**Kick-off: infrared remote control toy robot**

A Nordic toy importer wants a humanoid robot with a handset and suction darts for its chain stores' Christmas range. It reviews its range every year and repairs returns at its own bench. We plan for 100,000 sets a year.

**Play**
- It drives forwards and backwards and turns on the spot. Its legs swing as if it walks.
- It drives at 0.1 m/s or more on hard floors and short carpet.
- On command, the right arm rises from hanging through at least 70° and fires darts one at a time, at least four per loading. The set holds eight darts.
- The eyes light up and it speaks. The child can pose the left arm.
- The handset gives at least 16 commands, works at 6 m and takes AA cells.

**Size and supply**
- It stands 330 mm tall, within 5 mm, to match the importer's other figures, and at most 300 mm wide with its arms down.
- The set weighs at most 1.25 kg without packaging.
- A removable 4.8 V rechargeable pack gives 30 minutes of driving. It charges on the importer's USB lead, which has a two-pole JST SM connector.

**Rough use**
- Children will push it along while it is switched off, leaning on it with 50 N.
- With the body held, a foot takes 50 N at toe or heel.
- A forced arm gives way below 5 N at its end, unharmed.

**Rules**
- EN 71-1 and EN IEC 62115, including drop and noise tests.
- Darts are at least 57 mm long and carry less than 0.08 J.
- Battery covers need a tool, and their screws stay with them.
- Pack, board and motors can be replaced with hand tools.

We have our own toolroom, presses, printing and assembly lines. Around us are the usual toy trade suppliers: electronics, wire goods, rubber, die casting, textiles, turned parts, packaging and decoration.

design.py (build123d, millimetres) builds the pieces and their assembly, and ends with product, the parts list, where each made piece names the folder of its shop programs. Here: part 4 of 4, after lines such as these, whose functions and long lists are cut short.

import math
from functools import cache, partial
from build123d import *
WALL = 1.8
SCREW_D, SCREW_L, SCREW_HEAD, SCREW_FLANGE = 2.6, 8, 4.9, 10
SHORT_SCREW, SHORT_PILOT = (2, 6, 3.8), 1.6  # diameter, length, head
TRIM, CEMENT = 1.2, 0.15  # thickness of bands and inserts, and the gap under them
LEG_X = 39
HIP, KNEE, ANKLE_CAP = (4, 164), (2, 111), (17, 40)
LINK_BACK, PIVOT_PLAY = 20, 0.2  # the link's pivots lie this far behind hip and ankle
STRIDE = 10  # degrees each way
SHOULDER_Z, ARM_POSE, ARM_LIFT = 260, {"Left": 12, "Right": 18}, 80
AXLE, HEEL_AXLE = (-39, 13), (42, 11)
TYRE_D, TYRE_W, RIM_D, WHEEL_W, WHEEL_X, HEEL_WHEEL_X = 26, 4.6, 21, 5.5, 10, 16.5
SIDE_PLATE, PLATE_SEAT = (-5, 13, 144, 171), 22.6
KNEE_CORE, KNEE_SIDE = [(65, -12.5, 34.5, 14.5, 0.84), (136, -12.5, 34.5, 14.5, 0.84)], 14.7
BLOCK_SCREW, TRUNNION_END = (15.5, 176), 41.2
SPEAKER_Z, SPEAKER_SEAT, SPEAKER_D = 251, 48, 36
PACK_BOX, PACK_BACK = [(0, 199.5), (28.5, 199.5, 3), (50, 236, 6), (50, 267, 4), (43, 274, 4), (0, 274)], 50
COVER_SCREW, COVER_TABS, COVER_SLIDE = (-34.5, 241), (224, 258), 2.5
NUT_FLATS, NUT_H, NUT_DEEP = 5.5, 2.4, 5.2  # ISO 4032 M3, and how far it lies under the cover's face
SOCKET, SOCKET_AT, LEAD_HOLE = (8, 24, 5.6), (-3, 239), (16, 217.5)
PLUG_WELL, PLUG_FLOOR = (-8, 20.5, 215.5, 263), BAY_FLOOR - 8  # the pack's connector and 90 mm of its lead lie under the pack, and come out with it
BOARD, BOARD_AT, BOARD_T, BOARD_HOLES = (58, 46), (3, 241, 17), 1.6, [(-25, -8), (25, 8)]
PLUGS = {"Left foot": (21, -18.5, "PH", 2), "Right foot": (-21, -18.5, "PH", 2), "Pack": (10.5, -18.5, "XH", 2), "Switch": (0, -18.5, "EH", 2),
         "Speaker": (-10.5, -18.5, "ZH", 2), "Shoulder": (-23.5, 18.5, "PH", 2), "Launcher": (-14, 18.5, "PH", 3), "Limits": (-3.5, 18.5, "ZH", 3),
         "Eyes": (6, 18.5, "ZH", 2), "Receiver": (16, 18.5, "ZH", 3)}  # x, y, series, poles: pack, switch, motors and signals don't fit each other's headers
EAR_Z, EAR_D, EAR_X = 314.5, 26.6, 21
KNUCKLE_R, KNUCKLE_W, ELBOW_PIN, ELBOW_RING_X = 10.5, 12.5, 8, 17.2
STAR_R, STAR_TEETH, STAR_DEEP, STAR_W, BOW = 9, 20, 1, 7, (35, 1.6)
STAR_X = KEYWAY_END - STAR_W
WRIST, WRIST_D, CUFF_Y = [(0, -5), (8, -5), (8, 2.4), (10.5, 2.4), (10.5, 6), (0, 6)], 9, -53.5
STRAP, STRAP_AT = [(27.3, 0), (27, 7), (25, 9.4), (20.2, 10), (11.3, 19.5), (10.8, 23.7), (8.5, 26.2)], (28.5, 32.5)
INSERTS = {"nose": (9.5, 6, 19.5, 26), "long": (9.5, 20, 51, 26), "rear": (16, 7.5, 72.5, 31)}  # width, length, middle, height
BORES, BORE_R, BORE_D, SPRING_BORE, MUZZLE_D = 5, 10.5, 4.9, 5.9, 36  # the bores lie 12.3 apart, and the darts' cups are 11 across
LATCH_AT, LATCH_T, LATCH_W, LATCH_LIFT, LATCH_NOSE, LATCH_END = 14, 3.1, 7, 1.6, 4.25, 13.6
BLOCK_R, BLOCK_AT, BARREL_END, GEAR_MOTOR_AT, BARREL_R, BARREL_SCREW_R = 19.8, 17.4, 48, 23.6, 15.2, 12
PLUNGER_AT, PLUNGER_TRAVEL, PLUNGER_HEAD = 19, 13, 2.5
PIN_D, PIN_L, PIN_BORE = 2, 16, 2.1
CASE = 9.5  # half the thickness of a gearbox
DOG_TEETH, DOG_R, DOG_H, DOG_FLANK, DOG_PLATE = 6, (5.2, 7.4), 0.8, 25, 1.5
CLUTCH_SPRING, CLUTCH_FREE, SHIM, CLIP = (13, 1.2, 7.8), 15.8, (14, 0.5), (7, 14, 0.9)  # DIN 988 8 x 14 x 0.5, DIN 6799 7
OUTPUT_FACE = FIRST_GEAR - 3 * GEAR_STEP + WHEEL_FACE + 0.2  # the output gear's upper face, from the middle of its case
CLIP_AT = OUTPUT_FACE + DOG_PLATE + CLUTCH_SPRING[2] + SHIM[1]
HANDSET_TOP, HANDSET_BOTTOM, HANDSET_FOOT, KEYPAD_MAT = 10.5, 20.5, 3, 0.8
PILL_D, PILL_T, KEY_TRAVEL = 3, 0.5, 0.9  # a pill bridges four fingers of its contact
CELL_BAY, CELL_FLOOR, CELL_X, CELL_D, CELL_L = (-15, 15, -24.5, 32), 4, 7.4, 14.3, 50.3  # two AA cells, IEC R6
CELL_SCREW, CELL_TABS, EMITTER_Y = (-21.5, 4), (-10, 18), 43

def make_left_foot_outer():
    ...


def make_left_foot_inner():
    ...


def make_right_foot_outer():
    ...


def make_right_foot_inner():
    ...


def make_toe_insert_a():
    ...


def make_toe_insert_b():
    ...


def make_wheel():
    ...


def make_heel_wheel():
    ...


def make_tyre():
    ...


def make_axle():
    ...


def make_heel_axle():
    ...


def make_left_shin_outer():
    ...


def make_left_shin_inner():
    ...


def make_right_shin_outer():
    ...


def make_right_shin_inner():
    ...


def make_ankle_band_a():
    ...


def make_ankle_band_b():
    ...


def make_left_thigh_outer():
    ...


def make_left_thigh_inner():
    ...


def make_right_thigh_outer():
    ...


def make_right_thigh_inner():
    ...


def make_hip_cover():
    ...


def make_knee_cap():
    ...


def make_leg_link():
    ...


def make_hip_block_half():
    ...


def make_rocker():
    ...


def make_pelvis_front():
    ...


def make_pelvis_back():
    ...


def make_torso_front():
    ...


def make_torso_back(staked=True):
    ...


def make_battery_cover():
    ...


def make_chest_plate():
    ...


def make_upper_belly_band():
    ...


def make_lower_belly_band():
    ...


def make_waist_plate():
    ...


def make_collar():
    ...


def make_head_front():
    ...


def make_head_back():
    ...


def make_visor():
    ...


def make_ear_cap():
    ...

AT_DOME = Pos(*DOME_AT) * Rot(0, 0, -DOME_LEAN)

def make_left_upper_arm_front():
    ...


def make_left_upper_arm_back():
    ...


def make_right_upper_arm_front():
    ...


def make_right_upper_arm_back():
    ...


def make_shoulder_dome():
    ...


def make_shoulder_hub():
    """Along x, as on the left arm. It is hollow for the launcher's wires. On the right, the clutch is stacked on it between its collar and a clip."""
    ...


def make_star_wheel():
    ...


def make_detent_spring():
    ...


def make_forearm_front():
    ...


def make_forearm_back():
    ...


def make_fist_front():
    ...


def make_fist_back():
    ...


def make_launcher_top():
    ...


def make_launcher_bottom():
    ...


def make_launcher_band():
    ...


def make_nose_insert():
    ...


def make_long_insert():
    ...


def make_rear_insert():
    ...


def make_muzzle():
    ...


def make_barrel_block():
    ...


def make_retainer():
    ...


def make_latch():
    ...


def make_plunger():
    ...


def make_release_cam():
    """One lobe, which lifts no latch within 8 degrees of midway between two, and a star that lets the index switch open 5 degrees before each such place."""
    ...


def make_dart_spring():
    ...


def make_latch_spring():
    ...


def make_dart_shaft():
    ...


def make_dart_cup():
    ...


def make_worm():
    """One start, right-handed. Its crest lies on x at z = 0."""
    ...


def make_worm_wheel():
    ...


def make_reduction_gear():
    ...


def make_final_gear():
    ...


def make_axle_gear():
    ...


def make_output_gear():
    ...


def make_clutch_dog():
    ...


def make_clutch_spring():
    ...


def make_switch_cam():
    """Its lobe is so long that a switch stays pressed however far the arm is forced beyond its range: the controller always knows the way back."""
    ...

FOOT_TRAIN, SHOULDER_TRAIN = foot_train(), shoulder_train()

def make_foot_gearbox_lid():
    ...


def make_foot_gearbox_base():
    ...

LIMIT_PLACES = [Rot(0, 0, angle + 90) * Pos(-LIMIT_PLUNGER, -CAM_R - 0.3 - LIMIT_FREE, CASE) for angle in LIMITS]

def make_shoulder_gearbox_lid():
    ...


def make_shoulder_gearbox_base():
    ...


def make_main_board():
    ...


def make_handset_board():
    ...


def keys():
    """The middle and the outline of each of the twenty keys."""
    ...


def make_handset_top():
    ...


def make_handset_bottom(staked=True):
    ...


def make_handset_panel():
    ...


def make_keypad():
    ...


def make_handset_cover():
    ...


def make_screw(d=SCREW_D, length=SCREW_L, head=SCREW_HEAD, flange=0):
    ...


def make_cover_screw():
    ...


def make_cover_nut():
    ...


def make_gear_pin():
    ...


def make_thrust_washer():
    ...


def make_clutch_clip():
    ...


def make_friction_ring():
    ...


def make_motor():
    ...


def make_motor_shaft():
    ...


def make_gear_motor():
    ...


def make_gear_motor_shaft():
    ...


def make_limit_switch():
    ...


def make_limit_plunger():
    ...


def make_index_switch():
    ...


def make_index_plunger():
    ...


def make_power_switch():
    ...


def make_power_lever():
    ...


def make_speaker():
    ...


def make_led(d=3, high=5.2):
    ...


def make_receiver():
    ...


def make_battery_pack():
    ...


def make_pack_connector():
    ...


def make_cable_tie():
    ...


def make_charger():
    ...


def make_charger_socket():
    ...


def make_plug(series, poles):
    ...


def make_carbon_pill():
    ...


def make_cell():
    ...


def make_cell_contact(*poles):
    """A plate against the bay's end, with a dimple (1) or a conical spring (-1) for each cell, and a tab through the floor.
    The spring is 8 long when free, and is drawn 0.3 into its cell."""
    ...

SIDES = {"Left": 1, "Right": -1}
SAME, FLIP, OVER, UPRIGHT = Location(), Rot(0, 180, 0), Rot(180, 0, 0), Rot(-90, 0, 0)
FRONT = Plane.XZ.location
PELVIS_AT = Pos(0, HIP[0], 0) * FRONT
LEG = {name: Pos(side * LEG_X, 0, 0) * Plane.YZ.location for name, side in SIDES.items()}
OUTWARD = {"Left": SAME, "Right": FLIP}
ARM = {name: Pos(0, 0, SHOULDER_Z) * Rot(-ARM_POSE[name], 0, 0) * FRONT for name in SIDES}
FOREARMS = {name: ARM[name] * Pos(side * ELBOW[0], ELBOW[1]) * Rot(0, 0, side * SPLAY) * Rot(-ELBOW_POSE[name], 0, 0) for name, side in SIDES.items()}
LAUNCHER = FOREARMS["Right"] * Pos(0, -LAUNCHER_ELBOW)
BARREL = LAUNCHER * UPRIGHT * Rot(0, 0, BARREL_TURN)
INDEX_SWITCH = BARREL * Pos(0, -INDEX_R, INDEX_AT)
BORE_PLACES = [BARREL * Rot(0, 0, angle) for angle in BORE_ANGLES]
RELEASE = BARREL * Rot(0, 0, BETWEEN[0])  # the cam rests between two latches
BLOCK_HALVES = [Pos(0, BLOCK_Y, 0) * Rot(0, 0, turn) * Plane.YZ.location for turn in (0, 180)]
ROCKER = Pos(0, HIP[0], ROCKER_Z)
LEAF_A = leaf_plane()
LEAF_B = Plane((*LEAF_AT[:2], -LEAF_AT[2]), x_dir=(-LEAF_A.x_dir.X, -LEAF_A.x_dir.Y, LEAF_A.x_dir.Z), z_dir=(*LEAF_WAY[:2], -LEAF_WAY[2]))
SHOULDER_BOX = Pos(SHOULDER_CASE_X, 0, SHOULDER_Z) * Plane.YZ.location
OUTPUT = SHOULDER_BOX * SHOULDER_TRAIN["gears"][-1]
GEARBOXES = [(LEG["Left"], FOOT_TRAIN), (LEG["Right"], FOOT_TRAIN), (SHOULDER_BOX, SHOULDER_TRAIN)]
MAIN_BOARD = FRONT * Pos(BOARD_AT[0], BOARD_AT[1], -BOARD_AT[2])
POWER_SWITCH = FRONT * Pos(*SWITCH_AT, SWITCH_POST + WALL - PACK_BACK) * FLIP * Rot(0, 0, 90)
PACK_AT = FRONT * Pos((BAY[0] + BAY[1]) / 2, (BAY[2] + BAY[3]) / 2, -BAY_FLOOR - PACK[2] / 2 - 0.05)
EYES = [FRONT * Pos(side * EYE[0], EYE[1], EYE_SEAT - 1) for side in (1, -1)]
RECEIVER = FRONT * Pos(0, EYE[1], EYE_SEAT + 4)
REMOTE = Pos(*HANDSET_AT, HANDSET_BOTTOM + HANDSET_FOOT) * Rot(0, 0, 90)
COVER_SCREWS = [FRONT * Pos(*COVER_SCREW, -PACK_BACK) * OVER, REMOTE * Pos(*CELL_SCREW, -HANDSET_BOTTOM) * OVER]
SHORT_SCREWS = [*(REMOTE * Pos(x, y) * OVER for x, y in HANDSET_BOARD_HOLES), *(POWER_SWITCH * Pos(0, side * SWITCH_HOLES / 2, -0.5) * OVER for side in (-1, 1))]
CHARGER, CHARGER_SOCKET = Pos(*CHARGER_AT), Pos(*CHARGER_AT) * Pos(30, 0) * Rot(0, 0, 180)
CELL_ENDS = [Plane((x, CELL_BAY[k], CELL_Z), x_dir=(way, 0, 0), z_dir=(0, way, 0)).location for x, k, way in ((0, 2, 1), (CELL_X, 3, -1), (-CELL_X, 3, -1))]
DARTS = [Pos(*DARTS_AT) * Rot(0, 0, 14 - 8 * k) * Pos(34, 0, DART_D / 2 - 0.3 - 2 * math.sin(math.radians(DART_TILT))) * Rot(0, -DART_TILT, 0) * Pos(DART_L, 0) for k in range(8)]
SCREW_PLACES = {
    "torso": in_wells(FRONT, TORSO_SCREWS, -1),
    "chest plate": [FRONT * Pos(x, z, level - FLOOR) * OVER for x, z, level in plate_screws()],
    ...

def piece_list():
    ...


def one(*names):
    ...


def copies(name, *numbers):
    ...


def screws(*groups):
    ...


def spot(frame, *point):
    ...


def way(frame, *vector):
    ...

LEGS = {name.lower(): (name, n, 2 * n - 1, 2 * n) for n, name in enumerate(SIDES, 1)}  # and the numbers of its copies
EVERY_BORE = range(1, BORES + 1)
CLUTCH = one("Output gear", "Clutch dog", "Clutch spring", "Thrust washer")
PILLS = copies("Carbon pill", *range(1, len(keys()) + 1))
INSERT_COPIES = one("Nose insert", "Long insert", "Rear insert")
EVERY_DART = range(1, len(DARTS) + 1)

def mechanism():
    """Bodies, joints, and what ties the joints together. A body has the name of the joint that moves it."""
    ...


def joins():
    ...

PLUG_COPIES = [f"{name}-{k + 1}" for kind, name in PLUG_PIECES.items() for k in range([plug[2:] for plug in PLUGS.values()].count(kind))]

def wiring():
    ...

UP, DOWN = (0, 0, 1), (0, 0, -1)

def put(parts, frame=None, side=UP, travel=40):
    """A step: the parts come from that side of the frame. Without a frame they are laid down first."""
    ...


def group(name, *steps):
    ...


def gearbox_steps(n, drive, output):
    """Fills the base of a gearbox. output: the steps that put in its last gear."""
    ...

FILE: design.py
def leg_steps(side):
    name, n, a, b = LEGS[side]
    leg, out = LEG[name], LEG[name] * OUTWARD[name]
    axle = [group(f"{side} axle", put(f"Axle-{n}"), put(f"Axle gear-{n}", leg, UP, 22)), put(f"@{side} axle", leg)]
    wheels = [step for k, face in ((a, UP), (b, DOWN)) for step in (group(f"wheel {k}", put(f"Wheel-{k}"), put(f"Tyre-{k}", leg, tuple(-v for v in face), 8)), put(f"@wheel {k}", leg, face, 10))]
    return group(
        f"{side} leg",
        group(f"{side} gearbox", put(f"Foot gearbox base-{n}"), *gearbox_steps(n, f"{side} foot", axle), put(f"Foot gearbox lid-{n}", leg), put(screws(f"{name} gearbox"), leg), *wheels),
        group(f"{side} heel", put(f"Heel axle-{n}"), put(f"Heel wheel-{a}", leg, UP, 12), put(f"Heel wheel-{b}", leg, DOWN, 12)),
        put(f"{name} foot inner-1"), put(f"@{side} gearbox", out, UP, 50), put(f"@{side} heel", out, UP, 50), put(f"Leg link-{n}", out), put(f"{name} foot outer-1", out), put(screws(f"{name} foot"), out, DOWN),
        put(f"Toe insert A-{n}", leg * LEAF_A.location, UP, 15), put(f"Toe insert B-{n}", leg * LEAF_B.location, UP, 15),
        put(f"{name} thigh inner-1", out, DOWN), put(f"{name} thigh outer-1", out), put(screws(f"{name} thigh"), out, DOWN), put(f"Knee cap-{a}", leg, UP, 10), put(f"Knee cap-{b}", leg, DOWN, 10),
        put(f"{name} shin inner-1", out, DOWN), put(f"{name} shin outer-1", out), put(screws(f"{name} shin"), out, DOWN), put(f"Ankle band A-{n}", leg), put(f"Ankle band B-{n}", leg, DOWN))


def arm_steps(name, n, hub, shells, inside, fastening):
    """An upper arm round its hub, a forearm round the elbow, and the dome."""
    arm, forearm = ARM[name], FOREARMS[name]
    return [put(f"{name} upper arm back-1"), put(hub, arm), put(f"{name} upper arm front-1", arm), put(screws(f"{name} upper arm"), arm, UP, 25),
            put(f"Friction ring-{2 * n - 1}", forearm, (1, 0, 0), 6), put(f"Friction ring-{2 * n}", forearm, (-1, 0, 0), 6),
            put(shells[0], forearm, DOWN, 45), put(inside, forearm, UP, 60), put(shells[1], forearm, UP, 45), put(screws(fastening), forearm, DOWN, 30),
            put(f"Shoulder dome-{n}", arm * OUTWARD[name] * AT_DOME * UPRIGHT, UP, 25)]


def cover_step(cover, frame):
    return {"put": [cover], "path": [way(frame, 0.1 - COVER_SLIDE, 0, 0), way(frame, 0, 0, -20)]}


def assembly_order():
    clutch = [put("Shoulder hub-2", SHOULDER_BOX, DOWN), *(put(part, SHOULDER_BOX) for part in CLUTCH), put("Clutch clip-1", OUTPUT, (-1, 0, 0), 15)]
    return [
        *(leg_steps(side) for side in LEGS),
        group("barrel", put("Barrel block-1"), put(one("Index switch", "Index switch plunger"), BARREL), put(one("Gear motor", "Gear motor shaft"), BARREL), put("Release cam-1", BARREL, DOWN, 15),
              put(copies("Latch", *EVERY_BORE), BARREL, DOWN, 10), put(copies("Latch spring", *EVERY_BORE), BARREL, DOWN, 10), put("Muzzle-1", BARREL, DOWN, 10),
              put(copies("Plunger", *EVERY_BORE), BARREL), put(copies("Dart spring", *EVERY_BORE), BARREL), put("Retainer-1", BARREL, UP, 30), put(screws("retainer"), BARREL, UP, 12)),
        group("launcher top", put("Launcher top-1"), put(INSERT_COPIES, LAUNCHER, DOWN)),
        group("shoulder gearbox", put("Shoulder gearbox base-1"), *gearbox_steps(3, "shoulder", clutch), put("Shoulder gearbox lid-1", SHOULDER_BOX), put(screws("shoulder gearbox"), SHOULDER_BOX),
              *(put([f"Limit switch-{n}", f"Limit switch plunger-{n}"], SHOULDER_BOX, UP, 10) for n in (1, 2)), put("Switch cam-1", SHOULDER_BOX, UP, 10)),
        group("right arm", *arm_steps("Right", 2, "@shoulder gearbox", ("Launcher bottom-1", "@launcher top"), "@barrel", "launcher"), put("Launcher band-1", LAUNCHER), put("Launcher band-2", LAUNCHER, DOWN)),
        group("fist", put("Fist back-1"), put("Fist front-1", FOREARMS["Left"], UP, 10)),
        group("left arm", *arm_steps("Left", 1, "Shoulder hub-1", one("Forearm back", "Forearm front"), "@fist", "forearm"), put("Star wheel-1", ARM["Left"], (-1, 0, 0), 25)),
        group("visor", put("Visor-1"), put([*copies("Eye LED", 1, 2), "Infrared receiver-1"], FRONT, DOWN, 15)),
        group("head", put("Head front-1"), put("@visor", FRONT, DOWN), put("Head back-1", FRONT, DOWN), put(screws("head"), FRONT, DOWN, 25),
              put("Ear cap-1", SAME, (1, 0, 0), 10), put("Ear cap-2", SAME, (-1, 0, 0), 10), put("Collar-1", SAME, DOWN)),
        group("chest", put("Torso front-1"), put("Chest plate-1", FRONT), put(screws("chest plate"), FRONT, DOWN, 60), put("Speaker-1", FRONT, DOWN, 60),
              *(put(band, FRONT, UP, 60) for band in one("Upper belly band", "Lower belly band", "Waist plate"))),
        group("legs", put("Hip block half-2"), put("Rocker-1", BLOCK_HALVES[0]), put("Hip block half-1", BLOCK_HALVES[0]), *(put(screw, at, UP, 30) for screw, at in zip(screws("hip block"), BLOCK_HALVES)),
              *(put(part, LEG[name] * OUTWARD[name], UP, 22) for side, (name, n, _, _) in LEGS.items() for part in (f"@{side} leg", f"Hip screw-{n}", f"Hip cover-{n}"))),
        group("main board", put("Main board-1"), put(PLUG_COPIES, MAIN_BOARD, UP, 10)),
        put("Torso back-1"), put("Cover nut-1", FRONT, UP, 75), put(one("Power switch", "Power switch lever"), FRONT, UP, 75), put(copies("Short screw", 5, 6), FRONT, UP, 75),
        put("Pack connector-1", FRONT, DOWN, 30), {"put": ["Cable tie-1"], "in_place": "tied"}, put("@main board", FRONT), put(screws("main board"), FRONT),
        put("Detent spring-1", FRONT), put("@right arm", FRONT, UP, 80), put("@left arm", FRONT, UP, 80), put("@head", FRONT, UP, 80), put("Pelvis back-1", FRONT, DOWN, 50), put("@legs", FRONT, UP, 90),
        put("@chest", FRONT, UP, 80), put(screws("torso"), FRONT, DOWN, 70), put("Pelvis front-1", FRONT, UP, 50), put(screws("pelvis"), FRONT, DOWN, 60),
        put("Battery pack-1", FRONT, DOWN, 25), cover_step("Battery cover-1", FRONT), put("Cover screw-1", FRONT, DOWN, 12),
        group("keypad", put("Keypad-1"), put(PILLS, REMOTE, DOWN, 5)),
        group("handset bottom", put("Handset bottom-1"), put("Cover nut-2", REMOTE, UP, 25), put(one("Bridge contact", "Plus contact", "Minus contact"), REMOTE, DOWN, 25)),
        group("handset", put("Handset top-1"), put("Handset panel-1", REMOTE, UP, 10), put("@keypad", REMOTE, DOWN, 20), put("Handset board-1", REMOTE, DOWN, 10), put(copies("Short screw", 1, 2, 3, 4), REMOTE, DOWN, 10),
              put("Infrared emitter-1", REMOTE, DOWN, 10), put("@handset bottom", REMOTE, DOWN, 20), put(screws("handset"), REMOTE, DOWN, 30), put(copies("Cell", 1, 2), REMOTE, DOWN, 20),
              cover_step("Handset cover-1", REMOTE), put("Cover screw-2", REMOTE, DOWN, 12)),
        put("@handset", REMOTE), put(one("Charger", "Charger socket"), SAME),
        *(step for n, at in zip(EVERY_DART, DARTS) for step in (group(f"dart {n}", put(f"Dart shaft-{n}"), put(f"Dart cup-{n}", at, (1, 0, 0), 12)), put(f"@dart {n}", SAME))),
    ]


def placed(make, places, *sizes):
    piece = make(*sizes)
    return [at * piece for at in places]


def placed_plugs(*kind):
    return placed(make_plug, [MAIN_BOARD * Pos(*plug[:2], BOARD_T) for plug in PLUGS.values() if plug[2:] == kind], *kind)


if __name__ == "__main__":
    legs, halves = LEG.values(), (SAME, FLIP)
    assembly = Compound(children=[
        FRONT * make_torso_back(),  # Torso back-1
        FRONT * make_torso_front(),  # Torso front-1
        FRONT * make_chest_plate(),  # Chest plate-1
        FRONT * make_upper_belly_band(),  # Upper belly band-1
        FRONT * make_lower_belly_band(),  # Lower belly band-1
        FRONT * make_waist_plate(),  # Waist plate-1
        FRONT * Pos(0, 0, WALL - PACK_BACK) * make_battery_cover(),  # Battery cover-1
        PACK_AT * make_battery_pack(),  # Battery pack-1
        FRONT * Pos(*SOCKET_AT, -PLUG_FLOOR - 0.05) * FLIP * make_pack_connector(),  # Pack connector-1
        FRONT * Pos(*LEAD_HOLE, WALL + 2.5 - PLUG_FLOOR) * make_cable_tie(),  # Cable tie-1
        CHARGER * make_charger(),  # Charger-1
        CHARGER_SOCKET * make_charger_socket(),  # Charger socket-1
        *placed(make_cover_screw, COVER_SCREWS),  # Cover screw
        *placed(make_cover_nut, [at * Pos(0, 0, -NUT_DEEP - NUT_H) * Rot(0, 0, 30) for at in COVER_SCREWS]),  # Cover nut
        POWER_SWITCH * make_power_switch(),  # Power switch-1
        POWER_SWITCH * make_power_lever(),  # Power switch lever-1
        MAIN_BOARD * make_main_board(),  # Main board-1
        *placed_plugs("PH", 2),  # Two-pole plug
        *placed_plugs("PH", 3),  # Three-pole plug
        *placed_plugs("XH", 2),  # Supply plug
        *placed_plugs("EH", 2),  # Switch plug
        *placed_plugs("ZH", 2),  # Two-pole signal plug
        *placed_plugs("ZH", 3),  # Three-pole signal plug
        FRONT * Pos(0, SPEAKER_Z, SPEAKER_SEAT) * make_speaker(),  # Speaker-1
        SAME * make_collar(),  # Collar-1
        FRONT * make_head_front(),  # Head front-1
        FRONT * make_head_back(),  # Head back-1
        FRONT * make_visor(),  # Visor-1
        *placed(make_led, EYES),  # Eye LED
        RECEIVER * make_receiver(),  # Infrared receiver-1
        *placed(make_ear_cap, [Pos(side * EAR_X, 0, EAR_Z) * Rot(0, side * 90, 0) for side in SIDES.values()]),  # Ear cap
        PELVIS_AT * make_pelvis_front(),  # Pelvis front-1
        PELVIS_AT * make_pelvis_back(),  # Pelvis back-1
        *placed(make_hip_block_half, BLOCK_HALVES),  # Hip block half
        ROCKER * make_rocker(),  # Rocker-1
        *placed(make_screw, [LEG[name] * Pos(*HIP) * OUTWARD[name] * Pos(0, 0, TRUNNION_END - LEG_X) for name in SIDES], SCREW_D, SCREW_L, SCREW_HEAD, SCREW_FLANGE),  # Hip screw
        LEG["Left"] * make_left_thigh_outer(),  # Left thigh outer-1
        LEG["Left"] * make_left_thigh_inner(),  # Left thigh inner-1
        LEG["Right"] * make_right_thigh_outer(),  # Right thigh outer-1
        LEG["Right"] * make_right_thigh_inner(),  # Right thigh inner-1
        *placed(make_hip_cover, [LEG[name] * Pos(*HIP) * OUTWARD[name] * Pos(0, 0, PLATE_SEAT) for name in SIDES]),  # Hip cover
        *placed(make_knee_cap, [at * Pos(*KNEE) * half * Pos(0, 0, KNEE_SIDE) for at in legs for half in halves]),  # Knee cap
        *placed(make_leg_link, [LEG[name] * Pos(HIP[0] + LINK_BACK, HIP[1]) * Rot(0, 0, -90) * (OVER if side > 0 else SAME) for name, side in SIDES.items()]),  # Leg link
        LEG["Left"] * make_left_shin_outer(),  # Left shin outer-1
        LEG["Left"] * make_left_shin_inner(),  # Left shin inner-1
        LEG["Right"] * make_right_shin_outer(),  # Right shin outer-1
        LEG["Right"] * make_right_shin_inner(),  # Right shin inner-1
        *placed(make_ankle_band_a, legs),  # Ankle band A
        *placed(make_ankle_band_b, legs),  # Ankle band B
        LEG["Left"] * make_left_foot_outer(),  # Left foot outer-1
        LEG["Left"] * make_left_foot_inner(),  # Left foot inner-1
        LEG["Right"] * make_right_foot_outer(),  # Right foot outer-1
        LEG["Right"] * make_right_foot_inner(),  # Right foot inner-1
        *placed(make_toe_insert_a, [at * LEAF_A.location for at in legs]),  # Toe insert A
        *placed(make_toe_insert_b, [at * LEAF_B.location for at in legs]),  # Toe insert B
        *placed(make_foot_gearbox_base, legs),  # Foot gearbox base
        *placed(make_foot_gearbox_lid, legs),  # Foot gearbox lid
        SHOULDER_BOX * make_shoulder_gearbox_base(),  # Shoulder gearbox base-1
        SHOULDER_BOX * make_shoulder_gearbox_lid(),  # Shoulder gearbox lid-1
        *placed(make_motor, [at * layout["motor"] for at, layout in GEARBOXES]),  # Motor
        *placed(make_motor_shaft, [at * layout["motor"] for at, layout in GEARBOXES]),  # Motor shaft
        *placed(make_worm, [at * layout["worm"] for at, layout in GEARBOXES]),  # Worm
        *placed(make_worm_wheel, [at * layout["gears"][0] for at, layout in GEARBOXES]),  # Worm wheel
        *placed(make_reduction_gear, [at * gear for at, layout in GEARBOXES for gear in layout["gears"][1:-2]]),  # Reduction gear
        *placed(make_final_gear, [at * layout["gears"][-2] for at, layout in GEARBOXES]),  # Final gear
        *placed(make_gear_pin, [at * Pos(*centre, -PIN_L / 2) for at, layout in GEARBOXES for centre in layout["centres"][:-1]]),  # Gear pin
        *placed(make_axle_gear, [at * FOOT_TRAIN["gears"][-1] for at in legs]),  # Axle gear
        *placed(make_axle, [at * Pos(*AXLE) for at in legs]),  # Axle
        *placed(make_heel_axle, [at * Pos(*HEEL_AXLE) for at in legs]),  # Heel axle
        *placed(make_wheel, [at * Pos(*AXLE) * half * Pos(0, 0, WHEEL_X) for at in legs for half in halves]),  # Wheel
        *placed(make_tyre, [at * Pos(*AXLE) * half * Pos(0, 0, WHEEL_X) for at in legs for half in halves]),  # Tyre
        *placed(make_heel_wheel, [at * Pos(*HEEL_AXLE) * half * Pos(0, 0, HEEL_WHEEL_X) for at in legs for half in halves]),  # Heel wheel
        OUTPUT * make_output_gear(),  # Output gear-1
        OUTPUT * Pos(0, 0, 3) * make_clutch_dog(),  # Clutch dog-1
        OUTPUT * Pos(0, 0, 3 + DOG_PLATE) * make_clutch_spring(),  # Clutch spring-1
        OUTPUT * Pos(0, 0, 3 + DOG_PLATE + CLUTCH_SPRING[2]) * make_thrust_washer(),  # Thrust washer-1
        OUTPUT * Pos(0, 0, 3 + CLIP_AT - OUTPUT_FACE) * make_clutch_clip(),  # Clutch clip-1
        SHOULDER_BOX * Pos(0, 0, CASE + 0.3) * Rot(0, 0, -ARM_POSE["Right"]) * make_switch_cam(),  # Switch cam-1
        *placed(make_limit_switch, [SHOULDER_BOX * at for at in LIMIT_PLACES]),  # Limit switch
        *placed(make_limit_plunger, [SHOULDER_BOX * at for at in LIMIT_PLACES]),  # Limit switch plunger
        *placed(make_shoulder_hub, [ARM[name] * OUTWARD[name] for name in SIDES]),  # Shoulder hub
        ARM["Left"] * Plane((STAR_X, 0, 0), x_dir=(0, 1, 0), z_dir=(1, 0, 0)).location * make_star_wheel(),  # Star wheel-1
        Plane((STAR_X, STAR_R + 0.5, SHOULDER_Z), x_dir=(0, 0, -1), z_dir=(1, 0, 0)).location * make_detent_spring(),  # Detent spring-1
        ARM["Left"] * make_left_upper_arm_front(),  # Left upper arm front-1
        ARM["Left"] * make_left_upper_arm_back(),  # Left upper arm back-1
        ARM["Right"] * make_right_upper_arm_front(),  # Right upper arm front-1
        ARM["Right"] * make_right_upper_arm_back(),  # Right upper arm back-1
        *placed(make_shoulder_dome, [ARM[name] * OUTWARD[name] * AT_DOME * UPRIGHT for name in SIDES]),  # Shoulder dome
        *placed(make_friction_ring, [at * Pos(side * ELBOW_RING_X, 0) * Rot(0, 90, 0) for at in FOREARMS.values() for side in (1, -1)]),  # Friction ring
        FOREARMS["Left"] * make_forearm_front(),  # Forearm front-1
        FOREARMS["Left"] * make_forearm_back(),  # Forearm back-1
        FOREARMS["Left"] * Pos(0, CUFF_Y) * make_fist_front(),  # Fist front-1
        FOREARMS["Left"] * Pos(0, CUFF_Y) * make_fist_back(),  # Fist back-1
        LAUNCHER * make_launcher_top(),  # Launcher top-1
        LAUNCHER * make_launcher_bottom(),  # Launcher bottom-1
        *placed(make_launcher_band, [LAUNCHER * half * Pos(0, STRAP_AT[0] + 0.05) * UPRIGHT for half in halves]),  # Launcher band
        LAUNCHER * Pos(0, INSERTS["nose"][2], INSERTS["nose"][3] - WALL) * make_nose_insert(),  # Nose insert-1
        LAUNCHER * Pos(0, INSERTS["long"][2], INSERTS["long"][3] - WALL) * make_long_insert(),  # Long insert-1
        LAUNCHER * Pos(0, INSERTS["rear"][2], INSERTS["rear"][3] - WALL) * make_rear_insert(),  # Rear insert-1
        BARREL * make_muzzle(),  # Muzzle-1
        BARREL * make_barrel_block(),  # Barrel block-1
        BARREL * Pos(0, 0, BARREL_END) * make_retainer(),  # Retainer-1
        BARREL * Pos(0, 0, GEAR_MOTOR_AT) * OVER * make_gear_motor(),  # Gear motor-1
        RELEASE * Pos(0, 0, GEAR_MOTOR_AT) * FLIP * make_gear_motor_shaft(),  # Gear motor shaft-1
        RELEASE * Pos(0, 0, LATCH_AT + 0.2) * make_release_cam(),  # Release cam-1
        INDEX_SWITCH * make_index_switch(),  # Index switch-1
        INDEX_SWITCH * make_index_plunger(),  # Index switch plunger-1
        *placed(make_latch, [at * Pos(0, 0, LATCH_AT + 0.1) for at in BORE_PLACES]),  # Latch
        *placed(make_latch_spring, [at * Pos(LATCH_END, 0, LATCH_AT + 0.1 + LATCH_T / 2) * Rot(0, 90, 0) for at in BORE_PLACES]),  # Latch spring
        *placed(make_plunger, [at * Pos(BORE_R, 0, PLUNGER_AT) for at in BORE_PLACES]),  # Plunger
        *placed(make_dart_spring, [at * Pos(BORE_R, 0, PLUNGER_AT + PLUNGER_HEAD) for at in BORE_PLACES]),  # Dart spring
        *placed(make_dart_shaft, DARTS),  # Dart shaft
        *placed(make_dart_cup, DARTS),  # Dart cup
        REMOTE * make_handset_top(),  # Handset top-1
        REMOTE * make_handset_bottom(),  # Handset bottom-1
        REMOTE * Pos(0, 0, HANDSET_TOP - TRIM) * make_handset_panel(),  # Handset panel-1
        REMOTE * Pos(0, 0, BOARD_T) * make_keypad(),  # Keypad-1
        *placed(make_carbon_pill, [REMOTE * Pos(*at, BOARD_T + KEY_TRAVEL) for at, _ in keys()]),  # Carbon pill
        REMOTE * make_handset_board(),  # Handset board-1
        REMOTE * Pos(0, EMITTER_Y) * UPRIGHT * make_led(5, 8.6),  # Infrared emitter-1
        REMOTE * Pos(0, 0, WALL - HANDSET_BOTTOM) * make_handset_cover(),  # Handset cover-1
        REMOTE * CELL_ENDS[0] * make_cell_contact(1, -1),  # Bridge contact-1
        REMOTE * CELL_ENDS[1] * make_cell_contact(1),  # Plus contact-1
        REMOTE * CELL_ENDS[2] * make_cell_contact(-1),  # Minus contact-1
        *placed(make_cell, [REMOTE * end * Pos(0, 0, CELL_L + 1.1) * OVER for end in (CELL_ENDS[0] * Pos(-CELL_X, 0), CELL_ENDS[1])]),  # Cell
        *placed(make_screw, SHORT_SCREWS, *SHORT_SCREW),  # Short screw
        *placed(make_screw, [at for places in SCREW_PLACES.values() for at in places]),  # Screw
    ])

    product = {
        "name": "Hi-Tech Defender infrared toy robot",
        "yearly": 100000,
        "pieces": piece_list(),
        **mechanism(),
        "joins": joins(),
        "bends": [one("Detent spring", "Star wheel")],
        "rolls": {"along": [0, -1, 0], "driven_by": "left wheels",  # each foot drives its own wheels, and it turns by their difference
                  "wheels": [[f"{side} {joint}", *copies(wheel, a, b)] for side, (_, _, a, b) in LEGS.items() for joint, wheel in (("wheels", "Tyre"), ("heel", "Heel wheel"))]},
        # At 4.8 V a size 130 motor runs free at 10000 rpm and stalls at 2.4 mN m. The feet are geared 61 : 1 and the shoulder 576 : 1, whose clutch slips at 0.26 N m.
        # The speeds are those of a lightly loaded motor: at its rated torque a drive runs a third slower
        "drives": [*({"joint": f"{side} wheels", "by": [f"Motor-{n}", f"Motor shaft-{n}"], "rated": 0.02, "peak": 0.06, "speed": 980} for side, (_, n, _, _) in LEGS.items()),
                   {"joint": "right shoulder", "by": ["Motor-3", "Motor shaft-3"], "rated": 0.17, "peak": 0.26, "speed": 90},
                   {"joint": "release", "by": one("Gear motor", "Gear motor shaft"), "rated": 0.05, "peak": 0.15, "speed": 290}],
        "tools": [{"on": "Muzzle-1", "at": spot(BARREL, 0, 0, 0), "payload_kg": 0.007}],  # a full load of darts
        # Rail VBAT: the pack, 4.8 V, through its plug, a resettable fuse of 2 A and the power switch, which cuts all drives. The pack is taken out, and charged on the USB lead.
        # It gives 0.9 A on the move with sound, and 2 A with both feet stalled. Arm and feet never run together, and each run is timed out.
        # Rail 3V3: a regulator on the main board, 170 mA at most, for the controller, the voice chip and the receiver.
        # Foot motors: one bridge of four MOSFETs each, 1 A stalled, plugs Left foot and Right foot, a pair down each leg.
        # Shoulder motor: a third bridge, plug Shoulder. Its two limit switches: inputs of the controller, plug Limits.
        # Launcher motor: a MOSFET that drives it and one that brakes it, 0.4 A stalled. It is braked as the index switch opens, which is an input of the controller.
        # Both: plug Launcher, three wires through the hollow shoulder hub and the elbow.
        # Speaker: the voice chip's bridge through 15 ohm, 0.16 W at most, plug Speaker. Eye LEDs: a transistor and a resistor, plug Eyes. Receiver: an input, plug Receiver.
        # The pack's plug is a JST XH, the power switch's an EH, the motors' are PH, and speaker, eyes, limits and receiver have ZH; the last two have ground on the middle pole.
        # Handset: two AA cells, 3 V, feed its board, whose transistor pulses the emitter. A carbon pill in each key bridges its contact. Its stop key halts all four motors.
        "cables": wiring(),  # each lead is laid in before its shells close; the legs' and the launcher's get their plug housings once they are through thigh and hub
        "order": assembly_order(),
        # The darts lie beside the robot. In use five slide into the bores, push the plungers back and are held by the latches
        "beside": [*one("Handset bottom", "Charger", "Charger socket"), *copies("Dart shaft", *EVERY_DART), *copies("Dart cup", *EVERY_DART)],
        "show": [{"light": True, "seconds": 0.3},
                 *({"move": {"left hip": hip, "left wheels": turn}, "seconds": 0.7} for hip, turn in ((-STRIDE, 110), (STRIDE, 310), (0, 420))),
                 {"move": {"right shoulder": 58, "left shoulder": 45}, "seconds": 1.4},
                 {"move": {"release": 3 * 360 / BORES}, "seconds": 1.2, "steady": True},
                 {"move": {"right shoulder": 0, "left shoulder": 0}, "seconds": 1.2}],
        "spec": {"grams": 1050, "volts": 4.8, "size": [None, None, 330]},  # an estimate: 900 g for the robot, the rest for handset and darts
    }
